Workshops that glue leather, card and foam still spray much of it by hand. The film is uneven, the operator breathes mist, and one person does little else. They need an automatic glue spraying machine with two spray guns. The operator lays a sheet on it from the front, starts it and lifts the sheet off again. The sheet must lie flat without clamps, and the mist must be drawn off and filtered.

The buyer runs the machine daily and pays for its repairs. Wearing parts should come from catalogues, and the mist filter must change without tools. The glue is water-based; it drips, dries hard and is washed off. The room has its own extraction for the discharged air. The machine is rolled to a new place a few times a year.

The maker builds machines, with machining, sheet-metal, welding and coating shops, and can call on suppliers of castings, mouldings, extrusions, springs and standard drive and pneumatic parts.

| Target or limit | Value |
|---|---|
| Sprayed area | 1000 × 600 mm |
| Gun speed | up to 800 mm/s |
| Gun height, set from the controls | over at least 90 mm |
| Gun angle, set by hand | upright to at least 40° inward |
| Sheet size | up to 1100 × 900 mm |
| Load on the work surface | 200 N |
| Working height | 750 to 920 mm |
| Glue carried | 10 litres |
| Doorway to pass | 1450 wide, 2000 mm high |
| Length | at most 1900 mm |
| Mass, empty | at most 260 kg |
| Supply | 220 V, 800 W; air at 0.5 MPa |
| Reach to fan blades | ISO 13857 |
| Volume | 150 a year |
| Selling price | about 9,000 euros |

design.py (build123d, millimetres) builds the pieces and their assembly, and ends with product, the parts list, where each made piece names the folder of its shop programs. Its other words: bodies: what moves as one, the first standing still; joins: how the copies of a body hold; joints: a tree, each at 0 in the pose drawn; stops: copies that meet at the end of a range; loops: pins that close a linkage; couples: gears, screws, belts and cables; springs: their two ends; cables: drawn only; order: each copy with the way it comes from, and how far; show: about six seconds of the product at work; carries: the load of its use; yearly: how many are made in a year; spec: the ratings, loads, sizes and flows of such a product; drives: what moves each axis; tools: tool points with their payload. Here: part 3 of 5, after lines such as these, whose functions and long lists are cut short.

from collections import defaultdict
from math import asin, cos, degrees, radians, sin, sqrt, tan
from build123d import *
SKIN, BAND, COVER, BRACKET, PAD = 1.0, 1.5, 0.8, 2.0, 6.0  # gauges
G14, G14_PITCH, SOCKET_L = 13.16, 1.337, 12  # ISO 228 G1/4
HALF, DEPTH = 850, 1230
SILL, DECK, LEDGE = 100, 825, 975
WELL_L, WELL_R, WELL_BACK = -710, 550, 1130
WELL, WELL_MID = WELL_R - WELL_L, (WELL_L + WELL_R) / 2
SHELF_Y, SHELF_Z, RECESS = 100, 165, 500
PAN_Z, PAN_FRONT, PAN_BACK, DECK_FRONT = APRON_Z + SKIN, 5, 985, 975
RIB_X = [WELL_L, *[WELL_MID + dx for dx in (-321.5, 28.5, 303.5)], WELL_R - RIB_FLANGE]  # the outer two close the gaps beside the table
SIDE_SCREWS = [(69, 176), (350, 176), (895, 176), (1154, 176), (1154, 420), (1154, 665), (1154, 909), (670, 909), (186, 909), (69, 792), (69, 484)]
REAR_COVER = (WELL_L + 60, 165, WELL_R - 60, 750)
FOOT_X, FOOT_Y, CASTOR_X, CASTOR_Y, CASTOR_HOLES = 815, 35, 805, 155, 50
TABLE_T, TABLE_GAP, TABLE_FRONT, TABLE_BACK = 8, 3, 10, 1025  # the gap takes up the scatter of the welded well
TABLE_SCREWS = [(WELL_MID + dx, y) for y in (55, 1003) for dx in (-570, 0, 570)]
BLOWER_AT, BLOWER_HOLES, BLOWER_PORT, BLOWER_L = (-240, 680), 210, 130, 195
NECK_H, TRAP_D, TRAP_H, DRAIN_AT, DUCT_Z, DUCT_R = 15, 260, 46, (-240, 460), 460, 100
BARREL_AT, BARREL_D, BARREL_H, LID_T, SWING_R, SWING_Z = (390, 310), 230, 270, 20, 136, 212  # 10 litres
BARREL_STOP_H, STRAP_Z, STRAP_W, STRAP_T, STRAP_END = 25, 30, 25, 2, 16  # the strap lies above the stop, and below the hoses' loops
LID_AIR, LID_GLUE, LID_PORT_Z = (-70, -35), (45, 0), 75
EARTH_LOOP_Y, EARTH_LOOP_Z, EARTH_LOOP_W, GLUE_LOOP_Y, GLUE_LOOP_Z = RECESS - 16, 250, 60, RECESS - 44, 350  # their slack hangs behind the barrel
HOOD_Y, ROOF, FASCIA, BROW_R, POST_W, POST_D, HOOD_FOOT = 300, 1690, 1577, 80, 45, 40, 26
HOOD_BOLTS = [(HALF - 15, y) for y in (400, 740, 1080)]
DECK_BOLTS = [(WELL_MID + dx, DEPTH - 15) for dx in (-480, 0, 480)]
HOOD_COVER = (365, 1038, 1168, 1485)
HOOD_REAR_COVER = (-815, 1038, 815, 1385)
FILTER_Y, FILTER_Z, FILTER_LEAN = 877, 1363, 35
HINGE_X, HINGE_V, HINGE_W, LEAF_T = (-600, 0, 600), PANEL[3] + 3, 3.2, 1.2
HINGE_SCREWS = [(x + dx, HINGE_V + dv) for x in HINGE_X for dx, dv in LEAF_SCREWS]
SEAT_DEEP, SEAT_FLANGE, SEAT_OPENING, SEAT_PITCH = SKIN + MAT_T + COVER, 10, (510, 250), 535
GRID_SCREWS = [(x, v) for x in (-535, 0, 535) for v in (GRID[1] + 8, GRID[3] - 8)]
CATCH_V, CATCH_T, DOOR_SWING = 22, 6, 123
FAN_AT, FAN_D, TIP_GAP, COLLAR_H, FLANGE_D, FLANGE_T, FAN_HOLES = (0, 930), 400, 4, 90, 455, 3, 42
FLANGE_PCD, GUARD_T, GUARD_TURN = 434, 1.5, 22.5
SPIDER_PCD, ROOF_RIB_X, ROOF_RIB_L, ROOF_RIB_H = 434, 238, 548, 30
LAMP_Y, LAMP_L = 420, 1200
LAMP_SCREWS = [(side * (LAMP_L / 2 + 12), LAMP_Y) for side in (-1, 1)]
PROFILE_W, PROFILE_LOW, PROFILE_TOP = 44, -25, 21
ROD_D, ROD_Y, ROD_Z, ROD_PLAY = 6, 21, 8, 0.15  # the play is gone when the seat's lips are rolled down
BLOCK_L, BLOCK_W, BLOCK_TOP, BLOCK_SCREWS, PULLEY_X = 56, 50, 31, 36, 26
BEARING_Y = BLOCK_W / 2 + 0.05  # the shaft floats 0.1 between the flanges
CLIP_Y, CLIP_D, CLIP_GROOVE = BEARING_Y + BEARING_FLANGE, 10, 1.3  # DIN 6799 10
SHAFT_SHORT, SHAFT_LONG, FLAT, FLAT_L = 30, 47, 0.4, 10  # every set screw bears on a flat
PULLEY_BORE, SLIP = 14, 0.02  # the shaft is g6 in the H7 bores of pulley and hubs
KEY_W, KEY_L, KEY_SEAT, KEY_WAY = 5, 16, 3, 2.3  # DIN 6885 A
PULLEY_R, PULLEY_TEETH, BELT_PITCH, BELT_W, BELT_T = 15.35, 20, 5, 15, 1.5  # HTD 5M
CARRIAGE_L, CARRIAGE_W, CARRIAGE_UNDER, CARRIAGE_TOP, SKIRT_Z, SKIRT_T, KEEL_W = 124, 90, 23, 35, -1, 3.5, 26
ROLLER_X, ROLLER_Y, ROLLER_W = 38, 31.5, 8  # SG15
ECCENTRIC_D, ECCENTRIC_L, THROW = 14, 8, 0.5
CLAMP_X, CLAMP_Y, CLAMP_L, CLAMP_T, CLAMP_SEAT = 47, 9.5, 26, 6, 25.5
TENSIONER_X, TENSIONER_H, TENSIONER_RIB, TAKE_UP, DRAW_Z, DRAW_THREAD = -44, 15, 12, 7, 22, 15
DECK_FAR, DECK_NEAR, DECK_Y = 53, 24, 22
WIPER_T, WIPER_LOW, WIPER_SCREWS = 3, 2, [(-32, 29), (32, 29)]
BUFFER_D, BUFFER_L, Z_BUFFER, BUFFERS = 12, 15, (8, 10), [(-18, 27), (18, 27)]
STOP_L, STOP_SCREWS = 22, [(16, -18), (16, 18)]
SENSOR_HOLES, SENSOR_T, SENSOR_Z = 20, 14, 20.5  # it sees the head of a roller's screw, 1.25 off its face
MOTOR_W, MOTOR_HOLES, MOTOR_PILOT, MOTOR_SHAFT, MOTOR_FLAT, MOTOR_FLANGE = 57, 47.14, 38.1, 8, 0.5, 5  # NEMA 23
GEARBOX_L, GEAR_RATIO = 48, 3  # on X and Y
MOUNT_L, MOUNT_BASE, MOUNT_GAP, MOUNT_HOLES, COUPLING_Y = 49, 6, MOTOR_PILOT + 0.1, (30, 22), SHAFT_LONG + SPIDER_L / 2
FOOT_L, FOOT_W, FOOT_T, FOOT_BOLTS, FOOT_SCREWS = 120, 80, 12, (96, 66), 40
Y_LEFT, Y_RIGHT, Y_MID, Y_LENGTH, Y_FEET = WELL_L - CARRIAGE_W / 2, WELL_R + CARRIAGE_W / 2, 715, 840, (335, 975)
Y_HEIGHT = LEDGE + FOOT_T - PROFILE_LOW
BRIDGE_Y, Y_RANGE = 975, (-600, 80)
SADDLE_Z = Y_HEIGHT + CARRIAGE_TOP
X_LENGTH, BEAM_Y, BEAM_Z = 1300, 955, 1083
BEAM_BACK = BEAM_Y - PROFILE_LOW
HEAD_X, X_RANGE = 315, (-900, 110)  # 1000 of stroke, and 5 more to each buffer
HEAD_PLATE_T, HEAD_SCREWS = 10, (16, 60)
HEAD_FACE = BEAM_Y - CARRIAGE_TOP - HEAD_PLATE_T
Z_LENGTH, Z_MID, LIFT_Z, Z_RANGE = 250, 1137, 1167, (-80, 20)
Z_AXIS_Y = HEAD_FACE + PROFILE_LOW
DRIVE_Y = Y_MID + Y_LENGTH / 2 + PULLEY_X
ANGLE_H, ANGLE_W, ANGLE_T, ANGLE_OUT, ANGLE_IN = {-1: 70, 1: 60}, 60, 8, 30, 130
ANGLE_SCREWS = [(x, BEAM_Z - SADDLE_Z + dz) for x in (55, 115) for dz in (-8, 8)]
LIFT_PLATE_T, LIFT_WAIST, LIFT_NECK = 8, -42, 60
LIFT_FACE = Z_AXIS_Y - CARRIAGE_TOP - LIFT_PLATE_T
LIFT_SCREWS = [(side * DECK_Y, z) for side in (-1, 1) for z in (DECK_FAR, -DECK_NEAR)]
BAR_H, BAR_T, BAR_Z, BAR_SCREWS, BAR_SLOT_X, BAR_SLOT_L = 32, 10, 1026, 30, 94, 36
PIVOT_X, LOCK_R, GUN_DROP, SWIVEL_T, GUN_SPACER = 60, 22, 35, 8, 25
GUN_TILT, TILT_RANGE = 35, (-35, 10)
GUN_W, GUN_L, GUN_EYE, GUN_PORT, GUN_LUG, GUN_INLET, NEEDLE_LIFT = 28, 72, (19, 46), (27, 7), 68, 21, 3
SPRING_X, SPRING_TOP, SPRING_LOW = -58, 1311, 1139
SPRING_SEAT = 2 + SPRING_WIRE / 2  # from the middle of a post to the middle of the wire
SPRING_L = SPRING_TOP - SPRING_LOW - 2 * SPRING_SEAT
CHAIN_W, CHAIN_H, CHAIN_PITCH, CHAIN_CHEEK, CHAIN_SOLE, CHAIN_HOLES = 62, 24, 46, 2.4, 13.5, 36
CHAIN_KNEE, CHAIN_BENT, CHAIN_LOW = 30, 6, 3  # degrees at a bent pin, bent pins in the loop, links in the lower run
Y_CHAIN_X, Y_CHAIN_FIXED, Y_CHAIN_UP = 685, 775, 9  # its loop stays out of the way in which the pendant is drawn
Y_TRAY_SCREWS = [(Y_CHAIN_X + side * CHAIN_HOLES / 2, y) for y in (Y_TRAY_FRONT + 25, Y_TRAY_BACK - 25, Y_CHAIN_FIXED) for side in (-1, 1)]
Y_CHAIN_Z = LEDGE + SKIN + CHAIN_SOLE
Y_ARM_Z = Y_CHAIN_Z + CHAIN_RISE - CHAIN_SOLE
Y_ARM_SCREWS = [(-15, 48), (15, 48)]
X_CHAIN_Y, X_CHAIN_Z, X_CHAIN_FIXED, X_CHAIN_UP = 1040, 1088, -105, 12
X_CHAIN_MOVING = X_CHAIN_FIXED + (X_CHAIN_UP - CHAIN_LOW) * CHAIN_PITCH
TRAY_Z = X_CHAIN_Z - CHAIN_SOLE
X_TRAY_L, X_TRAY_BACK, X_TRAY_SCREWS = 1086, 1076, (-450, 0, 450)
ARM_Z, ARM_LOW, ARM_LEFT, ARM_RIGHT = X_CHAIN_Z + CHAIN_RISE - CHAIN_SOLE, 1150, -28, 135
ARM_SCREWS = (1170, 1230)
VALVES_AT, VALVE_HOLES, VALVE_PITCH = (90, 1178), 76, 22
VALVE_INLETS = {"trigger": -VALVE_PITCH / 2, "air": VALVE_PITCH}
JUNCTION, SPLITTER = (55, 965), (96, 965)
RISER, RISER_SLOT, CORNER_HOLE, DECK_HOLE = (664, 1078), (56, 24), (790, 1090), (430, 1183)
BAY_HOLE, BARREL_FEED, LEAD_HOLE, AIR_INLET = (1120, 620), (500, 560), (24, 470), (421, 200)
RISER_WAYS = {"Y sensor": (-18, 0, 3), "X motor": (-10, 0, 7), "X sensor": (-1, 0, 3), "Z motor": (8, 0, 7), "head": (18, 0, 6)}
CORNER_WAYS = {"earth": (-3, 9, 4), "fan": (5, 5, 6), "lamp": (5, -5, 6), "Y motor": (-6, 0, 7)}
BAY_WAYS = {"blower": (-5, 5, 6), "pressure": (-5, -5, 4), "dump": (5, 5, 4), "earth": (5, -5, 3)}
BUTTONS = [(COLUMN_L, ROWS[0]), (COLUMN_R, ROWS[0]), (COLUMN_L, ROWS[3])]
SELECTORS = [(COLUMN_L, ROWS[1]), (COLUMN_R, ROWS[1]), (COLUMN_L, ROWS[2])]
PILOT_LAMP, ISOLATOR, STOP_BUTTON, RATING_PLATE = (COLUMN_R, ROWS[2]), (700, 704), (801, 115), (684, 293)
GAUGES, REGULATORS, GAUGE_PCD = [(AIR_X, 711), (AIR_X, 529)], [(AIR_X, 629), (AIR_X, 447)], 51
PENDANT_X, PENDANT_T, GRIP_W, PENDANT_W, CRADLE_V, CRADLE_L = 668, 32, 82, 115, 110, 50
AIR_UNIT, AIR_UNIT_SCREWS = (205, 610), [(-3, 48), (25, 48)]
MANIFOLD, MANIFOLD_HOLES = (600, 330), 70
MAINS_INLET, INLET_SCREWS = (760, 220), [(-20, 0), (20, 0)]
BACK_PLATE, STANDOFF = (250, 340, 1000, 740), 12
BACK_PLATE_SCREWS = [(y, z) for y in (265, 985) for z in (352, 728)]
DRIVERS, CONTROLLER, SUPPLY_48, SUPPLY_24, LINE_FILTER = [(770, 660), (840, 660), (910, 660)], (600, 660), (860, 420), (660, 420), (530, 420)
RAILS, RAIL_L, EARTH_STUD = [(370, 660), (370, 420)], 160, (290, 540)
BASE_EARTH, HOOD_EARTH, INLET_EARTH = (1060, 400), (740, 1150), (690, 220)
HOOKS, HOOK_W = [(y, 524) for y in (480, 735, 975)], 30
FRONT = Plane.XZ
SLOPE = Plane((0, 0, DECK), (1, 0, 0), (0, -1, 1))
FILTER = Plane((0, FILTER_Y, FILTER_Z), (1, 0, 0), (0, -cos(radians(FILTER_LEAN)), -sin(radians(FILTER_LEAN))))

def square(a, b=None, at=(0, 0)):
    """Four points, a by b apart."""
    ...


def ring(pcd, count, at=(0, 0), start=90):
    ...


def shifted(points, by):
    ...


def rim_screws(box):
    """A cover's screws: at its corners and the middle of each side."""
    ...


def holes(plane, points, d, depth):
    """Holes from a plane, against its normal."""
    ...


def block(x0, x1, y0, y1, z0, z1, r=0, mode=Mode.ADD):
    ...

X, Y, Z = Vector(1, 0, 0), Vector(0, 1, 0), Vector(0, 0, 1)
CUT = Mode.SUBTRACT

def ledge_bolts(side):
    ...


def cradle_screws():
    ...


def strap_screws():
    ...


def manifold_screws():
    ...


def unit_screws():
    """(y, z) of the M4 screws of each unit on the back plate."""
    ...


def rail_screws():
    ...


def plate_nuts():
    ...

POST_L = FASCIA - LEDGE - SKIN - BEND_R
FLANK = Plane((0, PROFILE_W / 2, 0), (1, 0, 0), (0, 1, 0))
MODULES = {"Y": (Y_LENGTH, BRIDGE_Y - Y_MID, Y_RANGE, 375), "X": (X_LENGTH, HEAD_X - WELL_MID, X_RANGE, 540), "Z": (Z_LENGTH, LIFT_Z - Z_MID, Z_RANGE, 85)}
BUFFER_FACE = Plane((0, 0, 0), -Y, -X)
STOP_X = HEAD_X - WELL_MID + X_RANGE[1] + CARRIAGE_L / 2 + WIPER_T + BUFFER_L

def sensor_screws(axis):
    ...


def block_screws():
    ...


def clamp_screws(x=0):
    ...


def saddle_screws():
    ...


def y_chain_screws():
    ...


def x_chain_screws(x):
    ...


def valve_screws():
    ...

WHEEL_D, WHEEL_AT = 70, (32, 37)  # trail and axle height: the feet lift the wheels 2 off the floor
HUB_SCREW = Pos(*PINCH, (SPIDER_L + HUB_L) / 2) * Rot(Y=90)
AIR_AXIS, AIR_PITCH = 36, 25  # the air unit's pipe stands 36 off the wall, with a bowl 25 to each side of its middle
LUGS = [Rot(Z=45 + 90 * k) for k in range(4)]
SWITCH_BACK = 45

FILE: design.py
def make_rail_unit(wide, high, deep, poles):
    """A device whose foot hooks round the rail's lips."""
    with BuildPart() as unit:
        block(-wide / 2, wide / 2, -high / 2, high / 2, 4.5, deep - 14)
        block(-wide / 2, wide / 2, -high / 4, high / 4, deep - 14, deep)
        block(-wide / 2, wide / 2, -17.5, 17.5, 6.5, 7.5, mode=CUT)
        block(-wide / 2, wide / 2, -16.9, 16.9, 4.5, 6.5, mode=CUT)
        holes(Plane.XY.offset(deep - 14), [((k + 0.5) * wide / poles - wide / 2, side * high * 3 / 8) for k in range(poles) for side in (-1, 1)], 4.5, 5)
    return unit.part


def make_earth_lug():
    with BuildPart() as lug:
        block(-4.5, 4.5, -4.5, 14, 0, 1, 2)
        block(-3, 3, 8, 18, 0, 5)
        holes(Plane.XY.offset(1), [(0, 0)], 4.3, 1)
    return lug.part


# ---------------------------------------------------------------- Places, in the order of assembly

PLACES, BODIES, JOINS, JOINTS, STOPS, COUPLES, DRIVES, SPRINGS = defaultdict(list), defaultdict(list, frame=[]), [], [], [], [], [], []
HERE, OVER, ABOUT = Location(), Rot(X=180), Rot(Y=180)


def point(place, *p):
    return (place * Pos(*p)).position


def toward(place, way):
    return point(place, way) - place.position


def spots(plane, points, z=0):
    place = plane.location if isinstance(plane, Plane) else plane
    return [place * Pos(x, y, z) for x, y in points]


def join(how, copies, *others):
    JOINS.extend([copy, other, how] for copy in ([copies] if isinstance(copies, str) else copies) for other in others)


class Bench:
    """Where something is put together: it keeps each copy's place, its body and its step."""

    def __init__(self, name, body="frame", frame=HERE):
        self.name, self.body, self.frame, self.steps = name, body, frame, []

    def copy(self, piece, place, body=None):
        PLACES[piece].append(self.frame * place)
        BODIES[body or self.body].append(f"{piece}-{len(PLACES[piece])}")
        return BODIES[body or self.body][-1]

    def step(self, copies, way, travel, then=()):
        """then: the further moves that lead out of a closed room."""
        self.steps.append({"put": list(copies), "path": [toward(self.frame, way) * travel, *then]})
        return copies

    def put(self, piece, place, way, travel=40, body=None):
        return self.step([self.copy(piece, place, body)], way, travel)[0]

    def drive(self, piece, places, travel=25, body=None, then=()):
        """Parallel copies that come in along their own z."""
        return self.step([self.copy(piece, place, body) for place in places], toward(places[0], Z), travel, then)

    def unit(self, parts, place, way=Z, travel=60, then=()):
        """The parts of a bought unit, each a piece or (piece, place in the unit, body)."""
        parts = [(part, HERE) if isinstance(part, str) else part for part in parts]
        return self.step([self.copy(piece, place * inside, *body) for piece, inside, *body in parts], toward(place, way), travel, then)

    def clinch(self, m, sheet, places, t=SKIN):
        """Nuts behind a sheet whose near face is at the places."""
        join("press", self.drive(f"Clinch nut M{m}", [place * Pos(0, 0, -t) * OVER for place in places], 6), sheet)

    def grommet(self, sheet, places, piece="Grommet"):
        join("snap", self.drive(piece, places, 10), sheet)

    def panel(self, piece, place, way, travel, nuts, t=SKIN, studs=()):
        """A sheet that gets its clinch nuts and studs on the press, before it goes in."""
        press = Bench(f"{piece.lower()} {len(PLACES[piece]) + 1} with nuts", self.body, self.frame)
        sheet = press.put(piece, place, way)
        for m, places in nuts:
            press.clinch(m, sheet, places, t)
        for stud, places in studs:
            join("press", press.step([press.copy(stud, place) for place in places], toward(places[0], -Z), 20), sheet)
        self.take(press, way * travel)
        return sheet

    def earth(self, place, travel=25, then=()):
        """A lug on a spot that is masked for coating."""
        for piece, z in (("Earth lug", 0), ("Toothed washer", 1), ("Button screw M4x6", 1.5)):
            self.drive(piece, [place * Pos(0, 0, z)], travel, then=then)

    def cover_screws(self, places, screw="Button screw M4x6"):
        """A toothed washer under the first one bites through the coat and earths the cover."""
        self.drive("Toothed washer", places[:1])
        self.drive(screw, [places[0] * Pos(0, 0, 0.5), *places[1:]])

    def take(self, other, *path):
        self.steps += [{"group": other.name, "steps": other.steps}, {"put": ["@" + other.name], "path": [toward(self.frame, move) for move in path]}]


def wall_face(x, side):
    """Places on an upright face at x that looks to that side, for (y, z) points."""
    return lambda points, z=0: [Plane((x + side * z, *p), Y * side, X * side).location for p in points]


def back_face(points, z=0):
    return [Plane((x, DEPTH + z, high), -X, Y).location for x, high in points]


def level(z):
    return Plane.XY.offset(z)


def below(z, points):
    return [place * OVER for place in spots(level(z), points)]


shop = Bench("machine")
knee_left, knee_right = wall_face(WELL_L, 1), wall_face(WELL_R, -1)
in_left, in_right = wall_face(WELL_L - SKIN, -1), wall_face(WELL_R, 1)
(BASE_LUG,), (HOOD_LUG,), (INLET_LUG,) = in_right([BASE_EARTH], SKIN), below(FILTER_Z, [HOOD_EARTH]), spots(FRONT, [INLET_EARTH], BAND - DEPTH)

# Base: TIG welded in a jig; the pan's seams are tight all round, the other hidden ones stitched. It is coated before anything is screwed on
bay = shop.panel("Bay wall", HERE, Z, 40, [(4, spots(FRONT, strap_screws(), -RECESS))])
walls = {-1: shop.panel("Left wall", Pos(WELL_L - SKIN, 0, 0), -X, 40, [(4, knee_left(shifted(AIR_UNIT_SCREWS, AIR_UNIT))), (4, in_left(manifold_screws()))]),
         1: shop.panel("Right wall", Pos(WELL_R, 0, 0), X, 40, [(4, [BASE_LUG])], studs=[("Standoff M5", in_right(BACK_PLATE_SCREWS))])}
shelf = shop.put("Shelf", HERE, -Y, 520)
join("weld", shop.drive("Barrel stop", spots(level(SHELF_Z), [BARREL_AT]), then=[Y * -RECESS]), shelf)
pan = shop.panel("Suction pan", HERE, Z, 230, [(5, below(PAN_Z, square(BLOWER_HOLES, at=BLOWER_AT)))])
join("weld", shop.drive("Table rib", [Pos(x, PAN_FRONT, PAN_Z + SKIN) for x in RIB_X], 230), pan)
join("weld", shop.drive("Blower neck", spots(level(PAN_Z + SKIN), [BLOWER_AT]), 230), pan)
join("weld", shop.drive("Drain socket", below(PAN_Z, [DRAIN_AT]), then=[Y * -RECESS]), pan)
apron = shop.put("Apron", HERE, -Y, 90)
deck = shop.panel("Rear deck", HERE, Z, 170, [(5, spots(level(LEDGE), DECK_BOLTS))])
rear = shop.panel("Rear frame", Pos(0, DEPTH - SKIN, 0), Y, 40, [(4, back_face(rim_screws(REAR_COVER)))])
join("weld", [bay, shelf, pan, apron, deck, rear], *walls.values())
join("weld", [shelf, pan, rear], bay)
join("weld", [apron, deck], pan)
join("weld", rear, deck)
faces, floors, feet = {}, {}, square(2 * FOOT_X, DEPTH - 2 * FOOT_Y, (0, DEPTH / 2))
for side, hand in ((-1, "Left"), (1, "Right")):
    floors[side] = shop.panel(f"{hand} pedestal floor", HERE, X * side, 40, [(3, back_face(shifted(INLET_SCREWS, MAINS_INLET))), (4, [INLET_LUG])] * (side > 0), BAND)
    pads = [shop.copy("Foot pad", Pos(*at, SILL + BAND + PAD / 2) * turn * Pos(0, 0, -PAD / 2)) for at, turn in zip(feet, (ABOUT, Rot(Z=180), HERE, OVER)) if side * at[0] > 0]
    join("weld", shop.step(pads, Z, LEDGE), floors[side])  # bolted through their holes for a 1.5 fillet all round, with the arc on the pad
    nuts = [(6, spots(level(LEDGE), [(side * x, y) for x, y in HOOD_BOLTS]))]
    if side > 0:
        nuts += [(4, spots(level(LEDGE), Y_TRAY_SCREWS)), (4, spots(SLOPE, cradle_screws()))]
    else:
        nuts += [(3, spots(FRONT, [p for at in GAUGES for p in ring(GAUGE_PCD, 3, at)]))]
    faces[side] = shop.panel(f"{hand} pedestal face", HERE, X * side, 320, nuts, BAND)
    frame = shop.panel("Side frame", Pos(HALF - SKIN if side > 0 else -HALF, 0, 0), X * side, 40, [(4, wall_face(side * HALF, side)(SIDE_SCREWS))])
    join("weld", [floors[side], faces[side]], walls[side], frame)
    join("weld", floors[side], faces[side])

# Feet and castors
for k, at in enumerate(feet, 1):
    window = [Y * (DEPTH / 2 - at[1]), X * at[0]]
    leg = Bench(f"foot {k}", frame=Pos(*at))
    leg.unit(["Levelling foot", "Foot sole"], HERE)
    leg.drive("Nut M16", [Pos(0, 0, SILL - 14.8)], 55)
    shop.take(leg, Z * -50)
    shop.drive("Nut M16", [Pos(*at, SILL + BAND + PAD)], 150, then=window)
for at in square(2 * CASTOR_X, DEPTH - 2 * CASTOR_Y, (0, DEPTH / 2)):
    shop.unit(["Castor fork", ("Castor wheel", Pos(WHEEL_AT[0], 0, WHEEL_AT[1]) * Rot(X=90))], Pos(*at) * Rot(Z=180 * (at[0] > 0 and at[1] > CASTOR_Y)), -Z, 30)
    shop.drive("Button screw M6x12", below(SILL - 3, square(CASTOR_HOLES, at=at)), 120)

# Rear bay and table
shop.grommet(walls[-1], knee_left([BAY_HOLE]))
shop.grommet(walls[1], in_right([BAY_HOLE], SKIN), "Cabinet grommet")
shop.drive("Lead gland", knee_right([LEAD_HOLE]))
shop.drive("Lock nut M16", in_right([LEAD_HOLE], SKIN), 30, then=[Y * 150, X * 320])
shop.grommet(bay, spots(FRONT, [BARREL_FEED], -RECESS))
shop.grommet(deck, spots(level(LEDGE), [DECK_HOLE]))
shop.grommet(faces[1], spots(level(LEDGE), [CORNER_HOLE]), "Ledge grommet")
shop.grommet(faces[1], spots(level(LEDGE), [RISER]), "Riser grommet")
blower = shop.unit(["Blower", ("Blower wheel", HERE, "blower wheel")], Pos(*BLOWER_AT, PAN_Z), -Z, 70, [Y * 800])
shop.drive("Button screw M5x8", below(PAN_Z - 2, square(BLOWER_HOLES, at=BLOWER_AT)), 230, then=[Y * 800])
duct, = shop.step([shop.copy("Blower duct", Pos(*BLOWER_AT))], -Z, 25, [Y * 800])
join("clamp", duct, blower[0])
shop.drive("Drain cock", below(PAN_Z - SOCKET_L, [DRAIN_AT]), then=[Y * -RECESS])
join("rests", shop.drive("Suction filter", spots(level(PAN_Z + SKIN), [BLOWER_AT]), 230), pan)
for sheet, points in ((apron, TABLE_SCREWS[:3]), (deck, TABLE_SCREWS[3:])):
    join("crimp", shop.drive("Rivet nut M5", spots(level(DECK), points)), sheet)
shop.put("Table", Pos(0, 0, DECK), Z, 170)
shop.drive("Countersunk screw M5x20", spots(level(DECK + TABLE_T), TABLE_SCREWS))

for places, parts in ((BUTTONS, ["Push button", "Button cap"]), (SELECTORS, ["Selector switch", ("Selector knob", Rot(Z=35))]), ([PILOT_LAMP], ["Pilot lamp", "Lamp lens"])):
    for place in spots(FRONT, places):
        shop.unit(parts, place)
        shop.drive("Switch nut", [place * Pos(0, 0, -BAND) * OVER], 50)
shop.unit(["Stop button", "Stop mushroom"], spots(SLOPE, [STOP_BUTTON])[0])
shop.drive("Switch nut", [spots(SLOPE, [STOP_BUTTON], -BAND)[0] * OVER], 150, then=[X * 320])
shop.unit(["Isolator plate", ("Isolator knob", Rot(Z=-35))], spots(FRONT, [ISOLATOR])[0])
shop.drive("Isolator switch", [spots(FRONT, [ISOLATOR], -BAND)[0] * OVER], 120, then=[X * 320])
join("glue", shop.drive("Legend plate", spots(FRONT, shifted([*BUTTONS, *SELECTORS, PILOT_LAMP], (0, 27)) + shifted([ISOLATOR], (0, 49)))), faces[1])
join("glue", shop.drive("Legend plate", spots(FRONT, shifted(REGULATORS, (0, 34)))), faces[-1])
join("glue", shop.drive("Rating plate", spots(FRONT, [RATING_PLATE])), faces[1])
shop.drive("Mains inlet", back_face([MAINS_INLET]))
shop.drive("Button screw M3x6", back_face(shifted(INLET_SCREWS, MAINS_INLET), 3))

# Back plate
PLATE_X = WELL_R + STANDOFF + BRACKET
electrics = Bench("electrics", frame=Plane.YZ.offset(PLATE_X).location)
electrics.panel("Back plate", Pos(0, 0, -BRACKET), Z, 40, [(4, spots(level(0), plate_nuts()))], BRACKET)
electrics.drive("Loom hook", spots(level(0), HOOKS))
electrics.drive("Button screw M4x6", spots(level(BRACKET), HOOKS))
for name, at, pair in unit_screws():
    electrics.put(name, Pos(*at), Z)
    electrics.drive("Button screw M4x6", spots(level(2), pair), 100)
rails = electrics.drive("DIN rail", spots(level(0), RAILS))
electrics.drive("Button screw M4x6", spots(level(1), rail_screws()))
electrics.earth(Pos(*EARTH_STUD))
BREAKER, CONTACTOR, RELAY, TERMINALS = *shifted([(-55, 0), (-8, 0), (45, 0)], RAILS[0]), RAILS[1]
for name, at, rail in (("Contactor", CONTACTOR, rails[0]), ("Breaker", BREAKER, rails[0]), ("Safety relay", RELAY, rails[0]), ("Terminal block", TERMINALS, rails[1])):
    join("snap", electrics.put(name, Pos(*at), Z), rail)
shop.take(electrics, X * 320)
shop.drive("Button screw M5x8", in_right(BACK_PLATE_SCREWS, STANDOFF + BRACKET))
shop.earth(BASE_LUG)

# Air and glue
for place in spots(FRONT, GAUGES):
    gauge, dial, pointer = shop.unit(["Gauge", ("Gauge dial", Pos(0, 0, 3)), ("Gauge pointer", Pos(0, 0, 4))], place)
    join("glue", dial, gauge)
    join("press", pointer, gauge)
    shop.drive("Button screw M3x6", spots(place, ring(GAUGE_PCD, 3), 1.5))
shop.step([shop.copy("Regulator", place) for place in spots(FRONT, REGULATORS, -BAND)], Y, 160, [X * -160])
shop.drive("Regulator nut", spots(FRONT, REGULATORS), 55)
upright, hanging = Rot(X=-90), Rot(X=90)
shop.unit(["Air unit", ("Air unit knob", Pos(-AIR_PITCH, 16, AIR_AXIS) * upright), ("Air unit dial", Pos(-AIR_PITCH, 0, AIR_AXIS + 37)),
           *[("Air bowl", Pos(x, -16, AIR_AXIS) * hanging) for x in (-AIR_PITCH, AIR_PITCH)],
           ("Slide valve", Pos(-57, 0, AIR_AXIS) * Rot(Y=-90)), ("Air plug", Pos(-91, 0, AIR_AXIS) * Rot(Y=-90))], knee_left([AIR_UNIT])[0])
shop.drive("Button screw M4x8", knee_left(shifted(AIR_UNIT_SCREWS, AIR_UNIT), 2), 10)
shop.drive("Bulkhead elbow", knee_left([AIR_INLET]))
shop.drive("Lock nut M16", in_left([AIR_INLET]), 30, then=[Z * 100, X * -160])
shop.unit(["Air manifold", "Dump valve"], in_left([MANIFOLD])[0], travel=160)
shop.drive("Cap screw M4x30", in_left(manifold_screws(), 24), 35)
BARREL = Pos(*BARREL_AT, SHELF_Z)
lid = Pos(0, 0, BARREL_H)
barrel, *_ = shop.unit(["Glue barrel", ("Barrel lid", lid), ("Vent knob", lid * Pos(LID_AIR[0], LID_AIR[1] - 9, 48) * Rot(X=90)),
                        *[("Swing bolt", turn * Pos(SWING_R, 0, SWING_Z)) for turn in LUGS]], BARREL, -Y, RECESS)
join("rests", barrel, shelf)
shop.put("Barrel strap", Pos(*BARREL_AT, SHELF_Z + STRAP_Z), -Y, RECESS)
shop.drive("Button screw M4x8", spots(FRONT, strap_screws(), STRAP_T - RECESS))


def clamp_hub(bench, piece, place, shaft, body):
    join("clamp", bench.put(piece, place, toward(place, -Z), 55, body), shaft)
    bench.drive("Cap screw M4x12", [place * HUB_SCREW], 45, body)


def half_coupling(bench, axle, shaft, body):
    """Hub and spider on a pulley shaft; z points away from the pulley. Gives the place of the other hub, which comes on its own shaft."""
    place = axle * Pos(0, 0, COUPLING_Y)
    clamp_hub(bench, "Coupling hub 12", place * Rot(Z=-90) * OVER, shaft, body)
    bench.drive("Coupling spider", [place], 45, body)
    return place


def pulley_end(name, body, spindle, frame, piece, flip):
    """A pulley block with its pulley, shaft and bearings. A key carries the torque; the set screw only keeps the pulley in line."""
    end = Bench(name, body, frame)
    axle = Pos(PULLEY_X, 0, 0) * Rot(X=-90)
    end.put("Pulley block", HERE, Z)
    pulley = end.put("Pulley", axle, -X, 50, spindle)
    if piece == "Idler shaft":
        shaft = end.put(piece, axle, Y, 80, spindle)
    else:
        keyed = Bench(f"{name} keyed shaft", spindle, frame * axle * flip)
        shaft = keyed.put(piece, HERE, Z)
        keyed.put("Key", Plane.ZX.offset(PULLEY_BORE / 2 - KEY_SEAT).location, Y)
        end.take(keyed, Y * 80)
    end.drive("Set screw M4x6", [axle * Rot(Y=-90) * Pos(0, 0, PULLEY_BORE / 2 - FLAT + 6)], 12, spindle)
    for out in (axle, axle * OVER):
        _, inner = end.unit(["Bearing outer ring", ("Bearing inner ring", HERE, spindle)], out * Pos(0, 0, BEARING_Y), Z, 30)
        join("press", inner, shaft)
        join("snap", end.put("E clip", out * Pos(0, 0, CLIP_Y), -X, 20, spindle), shaft)
    return end, pulley, shaft


def belt_module(name, axis, frame, body, rider, shaft, motor=True, flip=HERE):
    """One module on the bench. Its +x end is driven; a motor stands on the +y side, or with flip on the other."""
    length, at, stroke, _ = MODULES[axis]
    module, spindle, joint = Bench(f"{name} module", body, frame), f"{axis} drive", axis.lower()
    profile = module.put(f"{axis} profile", HERE, Z)
    join("crimp", module.step([module.copy(f"{axis} guide rod", Pos(0, y, ROD_Z)) for y in (-ROD_Y, ROD_Y)], X, length + 10), profile)  # the lips of the seats are rolled down on them

    slide = Bench(f"{name} carriage", rider, frame * Pos(at, 0, 0))
    slide.put("Carriage", HERE, Z)
    slide.drive("Eccentric", [Pos(x + THROW, ROLLER_Y, CARRIAGE_TOP - ECCENTRIC_L) for x in (-ROLLER_X, ROLLER_X)])
    rollers = square(2 * ROLLER_X, 2 * ROLLER_Y)
    slide.drive("Roller spacer", below(CARRIAGE_UNDER, rollers))
    slide.drive("Guide roller", below(ROD_Z, rollers))
    slide.drive("Button screw M5x30", below(ROD_Z - ROLLER_W / 2, rollers), 40)
    slide.put("Belt tensioner", Pos(TENSIONER_X, 0, 0), -Z)
    slide.drive("Cap screw M4x40", spots(BUFFER_FACE, [(0, DRAW_Z)], CLAMP_L / 2 - TENSIONER_X), 50)
    clamps = slide.drive("Belt clamp", below(PULLEY_R, [(CLAMP_X, 0), (TENSIONER_X, 0)]))
    slide.drive("Cap screw M3x16", spots(level(CLAMP_SEAT), clamp_screws(CLAMP_X) + clamp_screws(TENSIONER_X)))  # slack until the belt's ends are pushed in, each at its end of the carriage
    wipers = []
    for end in (-1, 1):
        face = Plane((end * CARRIAGE_L / 2, 0, 0), Y * end, X * end)
        wipers += slide.drive("Wiper", [face.location])
        slide.drive("Button screw M3x8", spots(face, WIPER_SCREWS, WIPER_T))
    module.take(slide, X * (length / 2 - at + CARRIAGE_L))

    pulleys, shafts = [], []
    for k, turn, turning, piece, way in ((1, HERE, spindle, shaft, flip), (0, Rot(Z=180), f"{name} idler", "Idler shaft", HERE)):
        place = turn * Pos(length / 2, 0, 0)
        end, pulley, spindle_shaft = pulley_end(f"{name} {piece.lower()} block", body, turning, frame * place, piece, way)
        if axis == "X":
            stop = Bench(f"X stop {k + 1}", body, frame * turn * Pos(STOP_X, 0, 0))
            stop.put("Stop bar", HERE, Z)
            buffers = stop.drive("Buffer", spots(BUFFER_FACE, BUFFERS))
            module.take(stop, Z * 30)
            module.drive("Cap screw M4x16", spots(turn, shifted(STOP_SCREWS, (STOP_X, 0)), BLOCK_TOP))
        else:
            buffers = end.drive("Z buffer" if axis == "Z" else "Buffer", spots(BUFFER_FACE, BUFFERS))
        STOPS.append({"joint": joint, "at": stroke[k], "between": [wipers[k], buffers[0]]})
        module.take(end, toward(place, X) * 30)
        module.drive("Cap screw M4x60", spots(place * Plane.YZ.location, block_screws(), BLOCK_L - 4), 65)
        pulleys.append(pulley)
        shafts.append(spindle_shaft)
        if not any(j["name"] == turning for j in JOINTS):
            JOINTS.append({"name": turning, "type": "hinge", "on": body, "moves": turning, "at": point(frame * place, PULLEY_X, 0, 0), "axis": toward(frame, Y)})
    belt = module.copy(f"{axis} belt", HERE)
    module.steps.append({"put": [belt], "in_place": "threaded"})
    COUPLES.append({"follows": f"{name} idler", "drive": spindle, "between": pulleys[::-1], "belt": belt})

    axle = Pos(length / 2 + PULLEY_X, 0, 0) * Rot(X=-90)
    if motor:
        module.put("Home sensor", spots(FLANK, [(MODULES[axis][3], SENSOR_Z)])[0], -Z)
        module.drive("Cap screw M3x20", spots(FLANK, sensor_screws(axis), SENSOR_T))
        out, geared, rotor = axle * flip, axis != "Z", spindle
        module.drive("Motor mount", [out * Pos(0, 0, BLOCK_W / 2)], 45)
        module.drive("Cap screw M4x12", spots(out, square(*MOUNT_HOLES), BLOCK_W / 2 + MOUNT_BASE), 55)
        far_hub = half_coupling(module, out, shafts[0], spindle)
        engine, flange = Bench(f"{axis} motor with hub", body, frame), out * Pos(0, 0, BLOCK_W / 2 + MOUNT_L)
        if geared:
            rotor = f"{axis} rotor"
            _, output, sun = engine.unit(["Gearbox", ("Gearbox output", HERE, spindle), ("Gearbox input", Pos(0, 0, GEARBOX_L), rotor)], flange)
            flange *= Pos(0, 0, GEARBOX_L)
            JOINTS.append({"name": rotor, "type": "hinge", "on": body, "moves": rotor, "at": (frame * flange).position, "axis": toward(frame, Y)})
        clocked = Rot(Z=0 if flip is HERE else 180)
        MOTOR_AT[axis] = frame * flange * clocked
        MOTORS[axis] = engine.unit(["Short motor", ("Short rotor", clocked, rotor)], flange * clocked)
        clamp_hub(engine, "Coupling hub 12" if geared else "Coupling hub 8", far_hub, output if geared else MOTORS[axis][1], spindle)
        module.take(engine, toward(out, Z) * 40)
        module.drive("Cap screw M4x60" if geared else "Cap screw M4x12", spots(flange, square(MOTOR_HOLES), MOTOR_FLANGE), 65 if geared else 25)
        COUPLES.append({"follows": spindle, "drive": joint, "ratio": 360 / (PULLEY_TEETH * BELT_PITCH), "between": [pulleys[0], clamps[0]], "belt": belt})
        if geared:
            COUPLES.append({"follows": rotor, "drive": spindle, "ratio": GEAR_RATIO, "between": [sun, output], "unit": True})
    if axis == "Y":
        CROSS_HUBS.append(frame * half_coupling(module, axle if motor else axle * flip, shafts[0], spindle))
        module.drive("Module foot", below(PROFILE_LOW, [(y - Y_MID, 0) for y in Y_FEET]))
        module.drive("Cap screw M5x12", below(PROFILE_LOW - FOOT_T + 6, [(y - Y_MID + side * FOOT_SCREWS / 2, 0) for y in Y_FEET for side in (-1, 1)]))
    return module


# Y axis. All screws of the gantry, the fan and the blower are set with medium threadlocker
MOTORS, MOTOR_AT, CROSS_HUBS = {}, {}, []
JOINTS += [{"name": "y", "type": "slide", "on": "frame", "moves": "bridge", "at": [WELL_MID, BRIDGE_Y, Y_HEIGHT + ROD_Z], "axis": Y, "range": Y_RANGE},
           {"name": "x", "type": "slide", "on": "bridge", "moves": "head", "at": [HEAD_X, BEAM_Y - ROD_Z, BEAM_Z], "axis": X, "range": X_RANGE},
           {"name": "z", "type": "slide", "on": "head", "moves": "lift", "at": [HEAD_X, Z_AXIS_Y - ROD_Z, LIFT_Z], "axis": Z, "range": Z_RANGE}]
left_y = belt_module("left Y", "Y", Plane((Y_LEFT, Y_MID, Y_HEIGHT), Y, Z).location, "frame", "bridge", "Drive shaft", motor=False, flip=ABOUT)
right_y = belt_module("right Y", "Y", Plane((Y_RIGHT, Y_MID, Y_HEIGHT), Y, Z).location, "frame", "bridge", "Through shaft", flip=ABOUT)
cross = Bench("cross shaft with hubs", "Y drive")
cross_shaft = cross.put("Cross shaft", Pos(WELL_MID, DRIVE_Y, Y_HEIGHT), Z)
for place in CROSS_HUBS:
    clamp_hub(cross, "Coupling hub 12", place, cross_shaft, "Y drive")
shop.take(left_y, Z * 80)
shop.drive("Button screw M5x12", below(LEDGE - BAND, ledge_bolts(-1)), 120, then=[X * -160])
shop.take(cross, X * 15, Z * 80)
shop.take(right_y, X * 15, Z * 80)
shop.drive("Button screw M5x12", below(LEDGE - BAND, ledge_bolts(1)), 120, then=[X * 320])

# Bridge
shop.body = "bridge"

for side, hand, x in ((-1, "Left", Y_LEFT), (1, "Right", Y_RIGHT)):
    shop.put(f"{hand} beam bracket", Pos(x, BEAM_BACK, SADDLE_Z), Z)
    shop.drive("Cap screw M5x16", spots(level(SADDLE_Z + ANGLE_T), shifted(saddle_screws(), (x, BEAM_BACK))))
shop.take(belt_module("X", "X", Plane((WELL_MID, BEAM_Y, BEAM_Z), X, -Y).location, "bridge", "head", "Drive shaft"), Z * 100)
shop.drive("Cap screw M5x14", back_face([(x - side * dx, SADDLE_Z + z) for side, x in ((-1, Y_LEFT), (1, Y_RIGHT)) for dx, z in ANGLE_SCREWS], BEAM_BACK + ANGLE_T - DEPTH))
shop.panel("X chain tray", HERE, Z, 80, [(4, spots(level(TRAY_Z), x_chain_screws(X_CHAIN_FIXED)))], BAND)
shop.drive("Button screw M5x8", back_face([(WELL_MID + x, BEAM_Z + 8) for x in X_TRAY_SCREWS], BEAM_BACK + BAND - DEPTH))
shop.panel("Y chain arm", HERE, Y, 40, [(4, spots(level(Y_ARM_Z), y_chain_screws()))], BRACKET)
shop.drive("Button screw M5x8", back_face(shifted(Y_ARM_SCREWS, (Y_RIGHT, SADDLE_Z)), BEAM_BACK + ANGLE_T + BRACKET - DEPTH))

# Head
shop.body = "head"
head = Bench("head", "head")
head.take(belt_module("Z", "Z", Plane((HEAD_X, Z_AXIS_Y, Z_MID), Z, -Y).location, "head", "lift", "Drive shaft"), Y * -40)
plate = Plane((HEAD_X, HEAD_FACE, BEAM_Z), -X, Y)
head.drive("Head plate", [plate.location])
head.drive("Cap screw M5x10", spots(plate, square(*HEAD_SCREWS), HEAD_PLATE_T - 6))
head.panel("Valve arm", HERE, Y, 40, [(4, spots(FRONT, valve_screws(), -HEAD_FACE)), (4, spots(level(ARM_Z), x_chain_screws(X_CHAIN_MOVING) + shifted([JUNCTION, SPLITTER], (HEAD_X, 0))))], BRACKET)
head.drive("Button screw M5x8", back_face([(HEAD_X, z) for z in ARM_SCREWS], HEAD_FACE + BRACKET - DEPTH))
VALVES = spots(FRONT, [(HEAD_X + VALVES_AT[0], VALVES_AT[1])], -HEAD_FACE)[0]
head.unit(["Valve block", *[("Valve coil", Pos(k * VALVE_PITCH, 0)) for k in (-1, 0, 1)], *[("Valve inlet", Pos(x, -12, 6) * Rot(X=90)) for x in VALVE_INLETS.values()]], VALVES)
head.drive("Cap screw M4x16", spots(FRONT, valve_screws(), 12 - HEAD_FACE))
head.drive("Glue Y piece", spots(level(ARM_Z), shifted([SPLITTER], (HEAD_X, 0))))
head.drive("Junction box", spots(level(ARM_Z), shifted([JUNCTION], (HEAD_X, 0))))
head.drive("Cap screw M4x20", spots(level(ARM_Z + 14), shifted([JUNCTION, SPLITTER], (HEAD_X, 0))))
shop.take(head, Y * -60)
shop.drive("Cap screw M5x20", spots(FRONT, square(2 * DECK_FAR, 2 * DECK_Y, (HEAD_X, BEAM_Z)), -HEAD_FACE), 21)

# Lift
shop.body = "lift"
shop.drive("Lift plate", spots(FRONT, [(HEAD_X, LIFT_Z)], -LIFT_FACE - LIFT_PLATE_T))
shop.drive("Button screw M5x16", spots(FRONT, shifted(LIFT_SCREWS, (HEAD_X, LIFT_Z)), -LIFT_FACE - 3))
SPRING_Y = LIFT_FACE + LIFT_PLATE_T / 2
posts = shop.drive("Spring post", spots(FRONT, [(HEAD_X + SPRING_X, SPRING_TOP)], MOTOR_W / 2 - Z_AXIS_Y), body="head")
posts += shop.drive("Spring post", wall_face(HEAD_X - CARRIAGE_W / 2, -1)([(SPRING_Y, SPRING_LOW)]))
hook = Vector(HEAD_X + SPRING_X, SPRING_Y, SPRING_LOW + SPRING_SEAT)
SPRINGS.append({"copy": shop.put("Balance spring", Pos(hook), -Y, body="head"), "from": ["head", hook + Z * SPRING_L], "to": ["lift", hook]})
shop.drive("Gun bar", spots(FRONT, [(HEAD_X, BAR_Z)], -LIFT_FACE))
BAR_FACE = LIFT_FACE - BAR_T
shop.drive("Button screw M5x16", spots(FRONT, [(HEAD_X + side * BAR_SCREWS / 2, BAR_Z) for side in (-1, 1)], -BAR_FACE))

# Guns
GUNS, GUN_Y = {}, BAR_FACE - SWIVEL_T - GUN_SPACER - GUN_W / 2
for side, hand in ((-1, "left"), (1, "right")):
    gun, needle, x = f"{hand} gun", f"{hand} needle", HEAD_X + side * PIVOT_X
    swivel = shop.put("Swivel plate", Plane((x, BAR_FACE - SWIVEL_T / 2, BAR_Z), X * -side, Y * side).location, -Y, body=gun)
    shop.drive("Shoulder screw", spots(FRONT, [(x, BAR_Z)], SWIVEL_T + 0.1 - BAR_FACE))
    washer, = shop.drive("Washer M5", spots(FRONT, [(x - side * LOCK_R, BAR_Z)], SWIVEL_T - BAR_FACE))
    lock, = shop.drive("Cap screw M5x16", spots(FRONT, [(x - side * LOCK_R, BAR_Z)], SWIVEL_T + 1 - BAR_FACE))
    shop.drive("Gun spacer", spots(FRONT, [(x, BAR_Z - GUN_DROP)], SWIVEL_T - BAR_FACE), body=gun)
    GUNS[gun] = place = Pos(x, GUN_Y, BAR_Z - GUN_DROP) * Rot(Z=90 + 90 * side) * Rot(Y=-GUN_TILT) * Pos(-GUN_EYE[0], 0, -GUN_EYE[1])
    inlet = Plane((GUN_W / 2, 0, GUN_INLET), Z, X).location
    parts = [("Gun body", HERE), ("Gun nozzle", HERE), ("Flow knob", HERE), ("Gun spring", Pos(0, 0, 62)), ("Air cap", HERE), ("Gun cap", HERE), ("Needle seal", Pos(0, 0, 26)),
             ("Fan knob", Pos(-GUN_W / 2, GUN_PORT[1], 39) * Rot(Y=-90)), ("Glue nipple", inlet), ("Glue elbow", inlet * Pos(0, 0, 20)),
             *[("Air fitting", Pos(GUN_PORT[0], y, GUN_LUG)) for y in (-GUN_PORT[1], GUN_PORT[1])]]
    piston, _, body, nozzle, knob, spring, *_ = shop.unit([("Gun needle", HERE, needle), ("Piston seal", Pos(0, 0, 59), needle)] + [(*part, gun) for part in parts], place, Y * side)
    shop.drive("Cap screw M6x60", spots(FRONT, [(x, BAR_Z - GUN_DROP)], GUN_W / 2 - GUN_Y), 65, gun)
    JOINTS += [{"name": f"{hand} tilt", "type": "hinge", "on": "lift", "moves": gun, "at": [x, BAR_FACE - SWIVEL_T / 2, BAR_Z], "axis": Y * side, "range": TILT_RANGE, "holds_by": [washer, swivel]},
               {"name": needle, "type": "slide", "on": gun, "moves": needle, "at": point(place, 0, 0, 40), "axis": toward(place, Z), "range": [0, NEEDLE_LIFT]}]
    STOPS += [{"joint": f"{hand} tilt", "at": end, "between": [swivel, lock]} for end in TILT_RANGE]
    STOPS += [{"joint": needle, "at": 0, "between": [piston, nozzle]}, {"joint": needle, "at": NEEDLE_LIFT, "between": [piston, knob]}]
    SPRINGS.append({"copy": spring, "from": [gun, point(place, 0, 0, 84)], "to": [needle, point(place, 0, 0, 62)]})
    DRIVES.append({"joint": needle, "by": [body, piston], "rated": 120, "peak": 120, "speed": 100})  # 0.5 MPa on an 18 mm piston

# Cable chains
shop.body = "frame"
shop.put("Y chain tray", HERE, Z)
shop.drive("Button screw M4x8", spots(level(LEDGE + SKIN), Y_TRAY_SCREWS[:4]))


def cable_chain(axis, start, upper, fixed, moving):
    """Hangs the links one on the other, from the fixed bracket round to the moving one; gives (body, place) of each."""
    count = CHAIN_LOW + CHAIN_BENT - 1 + upper
    chain, links = Bench(f"{axis} chain"), [(fixed, start)]
    chain.put("Chain anchor", start, Z, body=fixed)
    for k in range(1, count):
        bent = CHAIN_KNEE * (CHAIN_LOW <= k < CHAIN_LOW + CHAIN_BENT)
        before, place = links[-1][0], links[-1][1] * Pos(CHAIN_PITCH, 0, 0) * Rot(Y=-bent)
        pin = {"at": place.position, "axis": toward(place, -Y)}
        if k < count - 1:
            piece, body = "Chain link", f"{axis} chain link {k}"
            JOINTS.append({"name": body, "type": "hinge", "on": before, "moves": body, **pin, "range": [-bent, CHAIN_KNEE - bent], "limp": True})
        else:
            piece, body = "Chain end", moving
            LOOPS.append({"between": [before, body], **pin})
        chain.steps.append({"put": [chain.copy(piece, place, body)], "in_place": "opened"})  # the cheeks spring over the pins of the link before
        links.append((body, place))
    shop.take(chain, Z * 30)
    return links


LOOPS = []
Y_LINKS = cable_chain("y", Pos(Y_CHAIN_X, Y_CHAIN_FIXED, Y_CHAIN_Z) * Rot(Z=-90), Y_CHAIN_UP, "frame", "bridge")
shop.drive("Button screw M4x8", spots(level(LEDGE + SKIN + 3), Y_TRAY_SCREWS[4:]))
shop.drive("Button screw M4x8", spots(level(Y_ARM_Z + 3), y_chain_screws()), body="bridge")
X_LINKS = cable_chain("x", Pos(X_CHAIN_FIXED, X_CHAIN_Y, X_CHAIN_Z) * Rot(Z=180), X_CHAIN_UP, "bridge", "head")
shop.drive("Button screw M4x8", spots(level(TRAY_Z + 3), x_chain_screws(X_CHAIN_FIXED)), body="bridge")
shop.drive("Button screw M4x8", spots(level(ARM_Z + 3), x_chain_screws(X_CHAIN_MOVING)), body="head")

# Hood
hood = Bench("hood")
roof = hood.panel("Roof", HERE, Z, 40, [], studs=[("Stud M4x10", below(ROOF, LAMP_SCREWS)), ("Stud M4x15", below(ROOF, ring(SPIDER_PCD, 4, FAN_AT)))])
collar = hood.put("Collar", Pos(*FAN_AT, ROOF), Z)
OUTLET, GUARD_SCREWS = Pos(*FAN_AT, ROOF + COLLAR_H + FLANGE_T), ring(FLANGE_PCD, 4, start=GUARD_TURN)
join("weld", [roof, hood.panel("Collar flange", Pos(*FAN_AT, ROOF + COLLAR_H), Z, 40, [(4, spots(OUTLET, GUARD_SCREWS))], FLANGE_T)], collar)
for side in (-1, 1):
    join("weld", hood.put("Roof rib", Pos(side * ROOF_RIB_X, DEPTH - SKIN - ROOF_RIB_L / 2, ROOF - SKIN - ROOF_RIB_H) * Rot(Z=90 - 90 * side), -Z), roof)
chamber = hood.panel("Filter frame", HERE, -Z, 40, [(4, spots(FILTER, HINGE_SCREWS)), (4, [HOOD_LUG])], studs=[("Stud M4x15", spots(FILTER, [(0, CATCH_V)], -SKIN))])
join("weld", hood.panel("Filter seat", FILTER.location, Y, 600, [(4, spots(FILTER, GRID_SCREWS, -SEAT_DEEP))]), chamber)
back = hood.panel("Hood back", Pos(0, DEPTH - SKIN, 0), Y, 40, [(4, back_face(rim_screws(HOOD_REAR_COVER)))])
join("weld", [chamber, back], roof)
join("weld", chamber, back)
for side, hand in ((-1, "Left"), (1, "Right")):
    cheek = hood.panel(f"{hand} hood side", HERE, X * side, 60, [(4, wall_face(side * HALF, side)(rim_screws(HOOD_COVER)))])
    post = hood.put("Hood post", Pos(side * HALF, HOOD_Y, FASCIA - POST_L / 2) * Rot(Y=90 - 90 * side), -Y, 60)
    join("weld", [roof, chamber, back, post], cheek)
    join("weld", post, roof)
hood.earth(HOOD_LUG)
past_seat = [Y * 40, Z * -130, Y * -940]
hood.step([hood.copy("Fan spider", Pos(*FAN_AT, ROOF - SKIN - PAD))], -Z, 20, past_seat)
hood.drive("Nylon nut M4", below(ROOF - SKIN - PAD, ring(SPIDER_PCD, 4, FAN_AT)), 20, then=past_seat)
fan = hood.unit(["Fan motor", ("Fan impeller", HERE, "fan impeller")], Pos(*FAN_AT, ROOF - SKIN), Z, 110)
hood.drive("Cap screw M5x14", below(ROOF - SKIN - PAD, square(FAN_HOLES, at=FAN_AT)), 190, then=[Y * -800])
hood.put("Fan guard", OUTLET, Z)
hood.drive("Button screw M4x8", spots(OUTLET, GUARD_SCREWS, GUARD_T))
lamp, = hood.drive("Lamp", below(ROOF - SKIN, [(0, LAMP_Y)]))
hood.drive("Nylon nut M4", below(ROOF - SKIN - 2, LAMP_SCREWS))
hood.grommet(chamber, below(FILTER_Z, [CORNER_HOLE]))
hood.drive("Filter grid", [FILTER.offset(-SEAT_DEEP).location], 40)
hood.drive("Button screw M4x6", spots(FILTER, GRID_SCREWS, COVER - SEAT_DEEP), 40)
hood.drive("Filter pad", [FILTER.offset(-SKIN).location], 40)
door = Bench("door with hinges", "filter door", FILTER.location)
grille = door.put("Perforated panel", HERE, Z)
for x in HINGE_X:
    join("weld", door.unit(["Hinge flap", ("Hinge leaf", HERE, "frame")], Pos(x, HINGE_V))[0], grille)
hood.take(door, FILTER.z_dir * 40)
hood.drive("Button screw M4x6", spots(FILTER, HINGE_SCREWS, LEAF_T))
catch, = hood.drive("Catch", spots(FILTER, [(0, CATCH_V)]), body="catch")
friction, = hood.drive("Wave washer M4", spots(FILTER, [(0, CATCH_V)], CATCH_T))
hood.drive("Nylon nut M4", spots(FILTER, [(0, CATCH_V)], CATCH_T + 0.6))
JOINTS += [{"name": "catch", "type": "hinge", "on": "frame", "moves": "catch", "at": point(FILTER.location, 0, CATCH_V, CATCH_T / 2), "axis": FILTER.z_dir, "holds_by": [friction, catch]},
           {"name": "filter door", "type": "hinge", "on": "frame", "moves": "filter door", "at": point(FILTER.location, 0, HINGE_V, HINGE_W), "axis": -X,
            "range": [0, DOOR_SWING], "after": {"catch": 90}, "holds_by": [catch, grille]}]
STOPS += [{"joint": "filter door", "at": 0, "between": [grille, chamber]}, {"joint": "filter door", "at": DOOR_SWING, "between": [grille, lamp]}]
shop.take(hood, Z * 400)
for side in (-1, 1):
    shop.drive("Button screw M6x8", spots(level(LEDGE + SKIN), [(side * x, y) for x, y in HOOD_BOLTS]), 150, then=[X * side * 60])
shop.drive("Button screw M5x8", spots(level(LEDGE + SKIN), DECK_BOLTS), 150, then=[Y * 60])

# Covers and pendant
for side in (-1, 1):
    for piece, screws in (("Side cover", SIDE_SCREWS), ("Hood cover", rim_screws(HOOD_COVER))):
        shop.put(piece, Pos(HALF if side > 0 else -HALF - COVER, 0, 0), X * side)
        shop.cover_screws(wall_face(side * HALF, side)(screws, COVER))
for piece, box, screw in (("Rear cover", REAR_COVER, "Thumb screw"), ("Hood rear cover", HOOD_REAR_COVER, "Button screw M4x6")):
    shop.put(piece, Pos(0, DEPTH, 0), Y)
    shop.cover_screws(back_face(rim_screws(box), COVER), screw)
cradle, = shop.drive("Cradle", spots(SLOPE, [(PENDANT_X, CRADLE_V)]))
shop.drive("Button screw M4x6", spots(SLOPE, cradle_screws(), BAND))
PENDANT = spots(SLOPE, [(PENDANT_X, 0)], BAND)[0]
join("rests", shop.unit(["Pendant case", "Pendant keypad", "Pendant screen", "Pendant handle", "Pendant plug"], PENDANT, Y, 170)[0], cradle)

# ---------------------------------------------------------------- Cables and tubes

# A cable of several cores ends at one of its terminals; ties hold it on the loom hooks and at each end of a chain
CABLES, LOOM = [], []
FLEX, MAINS, EARTH, LEAD, AIR_TUBE, GLUE_TUBE = "black rubber", "grey plastic", "#7fae2c plastic", "#c87a1e plastic", "#d8d8d0 plastic", "white plastic"


def run(d, *points, body="frame"):
    """Straight runs from point to point, with bends of four diameters."""
    points = [Vector(p) for p in points]
    ways = [(b - a).normalized() for a, b in zip(points, points[1:])]
    through = [[body, points[0], ways[0]]]
    for corner, a, b in zip(points[1:], ways, ways[1:]):
        reach = 4 * d * tan(radians(a.get_angle(b)) / 2)
        if reach > 0.5:
            through += [[body, corner - a * reach, a], [body, corner + b * reach, b]]
    return through + [[body, points[-1], ways[-1]]]


def hang(first, last, *stations):
    """A free curve through (body, point) stations, leaving along first and arriving along last."""
    points = [Vector(p) for _, p in stations]
    ways = [first, *[((b - a).normalized() + (c - b).normalized()).normalized() for a, b, c in zip(points, points[1:], points[2:])], last]
    return [[body, p, way] for (body, _), p, way in zip(stations, points, ways)]


def cable(d, finish, through):
    CABLES.append({"d": d, "finish": finish, "through": through})


def terminal(at, deep, dy=0, dz=0):
    return Vector(PLATE_X + deep, at[0] + dy, at[1] + dz)


def lane():
    """x and z of the next free place in the loom in front of the back plate."""
    LOOM.append((690 + 8 * (len(LOOM) % 6), 515 + 8 * (len(LOOM) // 6)))
    return LOOM[-1]


def wire(d, finish, a, b):
    """From terminal to terminal."""
    x, z = lane()
    loom = [(x, a.Y, z), (x, b.Y, z)] if abs(a.Y - b.Y) > 8 * d else []
    cable(d, finish, run(d, a, (x, a.Y, a.Z), *loom, (x, b.Y, b.Z), b))


def inward(end, y):
    """Into the loom at y, and along it to a terminal."""
    x, z = lane()
    return [(x, y, z), (x, end.Y, z), (x, end.Y, end.Z), end]


def outward(start):
    return inward(start, REAR_END)[::-1]


def behind(at, dx=0, deep=SWITCH_BACK):
    return [(at[0] + dx, deep, at[1]), (at[0] + dx, 120, at[1])]


def way(k, row=1):
    return terminal(TERMINALS, 34, (k - 5.5) * 100 / 12, row * 18)


def port(k):
    return terminal(CONTROLLER, 45, 12 * k - 78)


def driver(k, dy):
    return terminal(DRIVERS[k], 85, dy)


def relay(k, row):
    return terminal(RELAY, 100, (k - 2.5) * 7.5, row * 33)


def through_bay(x, dy, dz, *_):
    return (x, BAY_HOLE[0] + dy, BAY_HOLE[1] + dz)


def barrel_feed(dx, dz):
    return [(BARREL_FEED[0] + dx, y, BARREL_FEED[1] + dz) for y in (RECESS - 60, RECESS + 100)]


def corner(name):
    return shifted([CORNER_WAYS[name][:2]], CORNER_HOLE)[0]


def riser(name):
    return shifted([RISER_WAYS[name][:2]], RISER)[0]


FRONT_END, REAR_END, UNDERPASS, TURN_Y = 220, 1040, LEDGE + FOOT_T / 2, 1102
ISOLATOR_BACK = BAND + 66
cable(8, MAINS, run(8, (MAINS_INLET[0], DEPTH - 18, MAINS_INLET[1]), (MAINS_INLET[0], 170, MAINS_INLET[1]), (ISOLATOR[0] + 14, 170, ISOLATOR[1]), behind(ISOLATOR, 14, ISOLATOR_BACK)[0]))
cable(7, MAINS, run(7, *behind(ISOLATOR, -14, ISOLATOR_BACK), *inward(terminal(BREAKER, 58, -4, 31), FRONT_END)))
wire(7, MAINS, terminal(BREAKER, 58, 4, -31), terminal(LINE_FILTER, 40, -12))
wire(7, MAINS, terminal(LINE_FILTER, 40, 12), way(11))
wire(7, MAINS, way(9), terminal(CONTACTOR, 70, 11, -29))
wire(7, MAINS, terminal(CONTACTOR, 70, 11, 29), terminal(SUPPLY_48, 40, -90))
wire(6, MAINS, way(10), terminal(SUPPLY_24, 40, -45))
cable(4, EARTH, run(4, terminal(EARTH_STUD, 5, 0, 14), terminal(EARTH_STUD, 80, 0, 14), way(0) + X * 46, way(0)))
wire(4, EARTH, point(BASE_LUG, 0, 14, 5), way(0, -1))
lug, pin = point(INLET_LUG, 0, 14, 5), Vector(MAINS_INLET[0] - 9, DEPTH - 18, MAINS_INLET[1] + 5)
cable(4, EARTH, run(4, pin, pin - Y * 35, lug - Y * 45, lug))
lug = point(INLET_LUG, 0, 10, 5)
cable(4, EARTH, run(4, lug, (lug.X, REAR_END, lug.Z), *inward(way(8, -1), REAR_END)))
lug = point(HOOD_LUG, 0, 14, 5)
cable(4, EARTH, run(4, lug, lug - Z * 30, (*corner("earth"), lug.Z - 90), (*corner("earth"), 680), *inward(way(1), REAR_END)))
lug = point(BARREL, 20, 90, BARREL_H + 22)
feed, up = Vector(barrel_feed(0, 8)[1]), lug + Z * 60
loop = [(x, EARTH_LOOP_Y, z) for x, z in ((up.X, up.Z), (up.X, EARTH_LOOP_Z), (up.X + EARTH_LOOP_W, EARTH_LOOP_Z), (up.X + EARTH_LOOP_W, feed.Z), (feed.X, feed.Z))]
cable(3, EARTH, run(3, lug, up, *loop, feed, through_bay(BARREL_FEED[0], *BAY_WAYS["earth"]), through_bay(640, *BAY_WAYS["earth"]), *inward(way(1, -1), REAR_END)))
wire(4, FLEX, terminal(SUPPLY_24, 40, 30), relay(0, 1))
wire(4, FLEX, relay(1, 1), terminal(CONTACTOR, 70, -11, 29))  # coil
wire(4, FLEX, relay(2, -1), terminal(CONTACTOR, 70, -11, -29))  # mirror contact, in series with the reset button
wire(4, FLEX, relay(3, 1), port(13))  # supply of the valve outputs
wire(4, FLEX, relay(5, 1), port(3))  # stop input
wire(5, FLEX, terminal(SUPPLY_24, 40, 45), port(0))
for k in range(3):
    wire(6, FLEX, terminal(SUPPLY_48, 40, 20 + 30 * k), driver(k, -9))
    wire(5, FLEX, port(10 + k), driver(k, 0))
for dx, end in ((-4, relay(0, -1)), (4, relay(1, -1))):  # the two channels of the stop button
    stop = spots(SLOPE, [STOP_BUTTON])[0]
    cable(4, FLEX, run(4, point(stop, dx, 0, -SWITCH_BACK), point(stop, dx, 0, -90), (STOP_BUTTON[0] + dx, 150, 560), *inward(end, FRONT_END)))
for at, end in zip([*BUTTONS, PILOT_LAMP], (port(1), port(2), relay(3, -1), port(4))):  # home, pause, reset, start
    cable(4, FLEX, run(4, *behind(at), *inward(end, FRONT_END)))
for k, at in enumerate(SELECTORS):
    for dx, end in ((-4, way(2 + k)), (4, way(5 + k))):
        cable(4, MAINS, run(4, *behind(at, dx), *inward(end, FRONT_END)))


def to_hood(start, name):
    return [*outward(start), (*corner(name), 680)]


FAN_FOOT = ROOF - SKIN
rise = to_hood(way(6, -1), "fan")
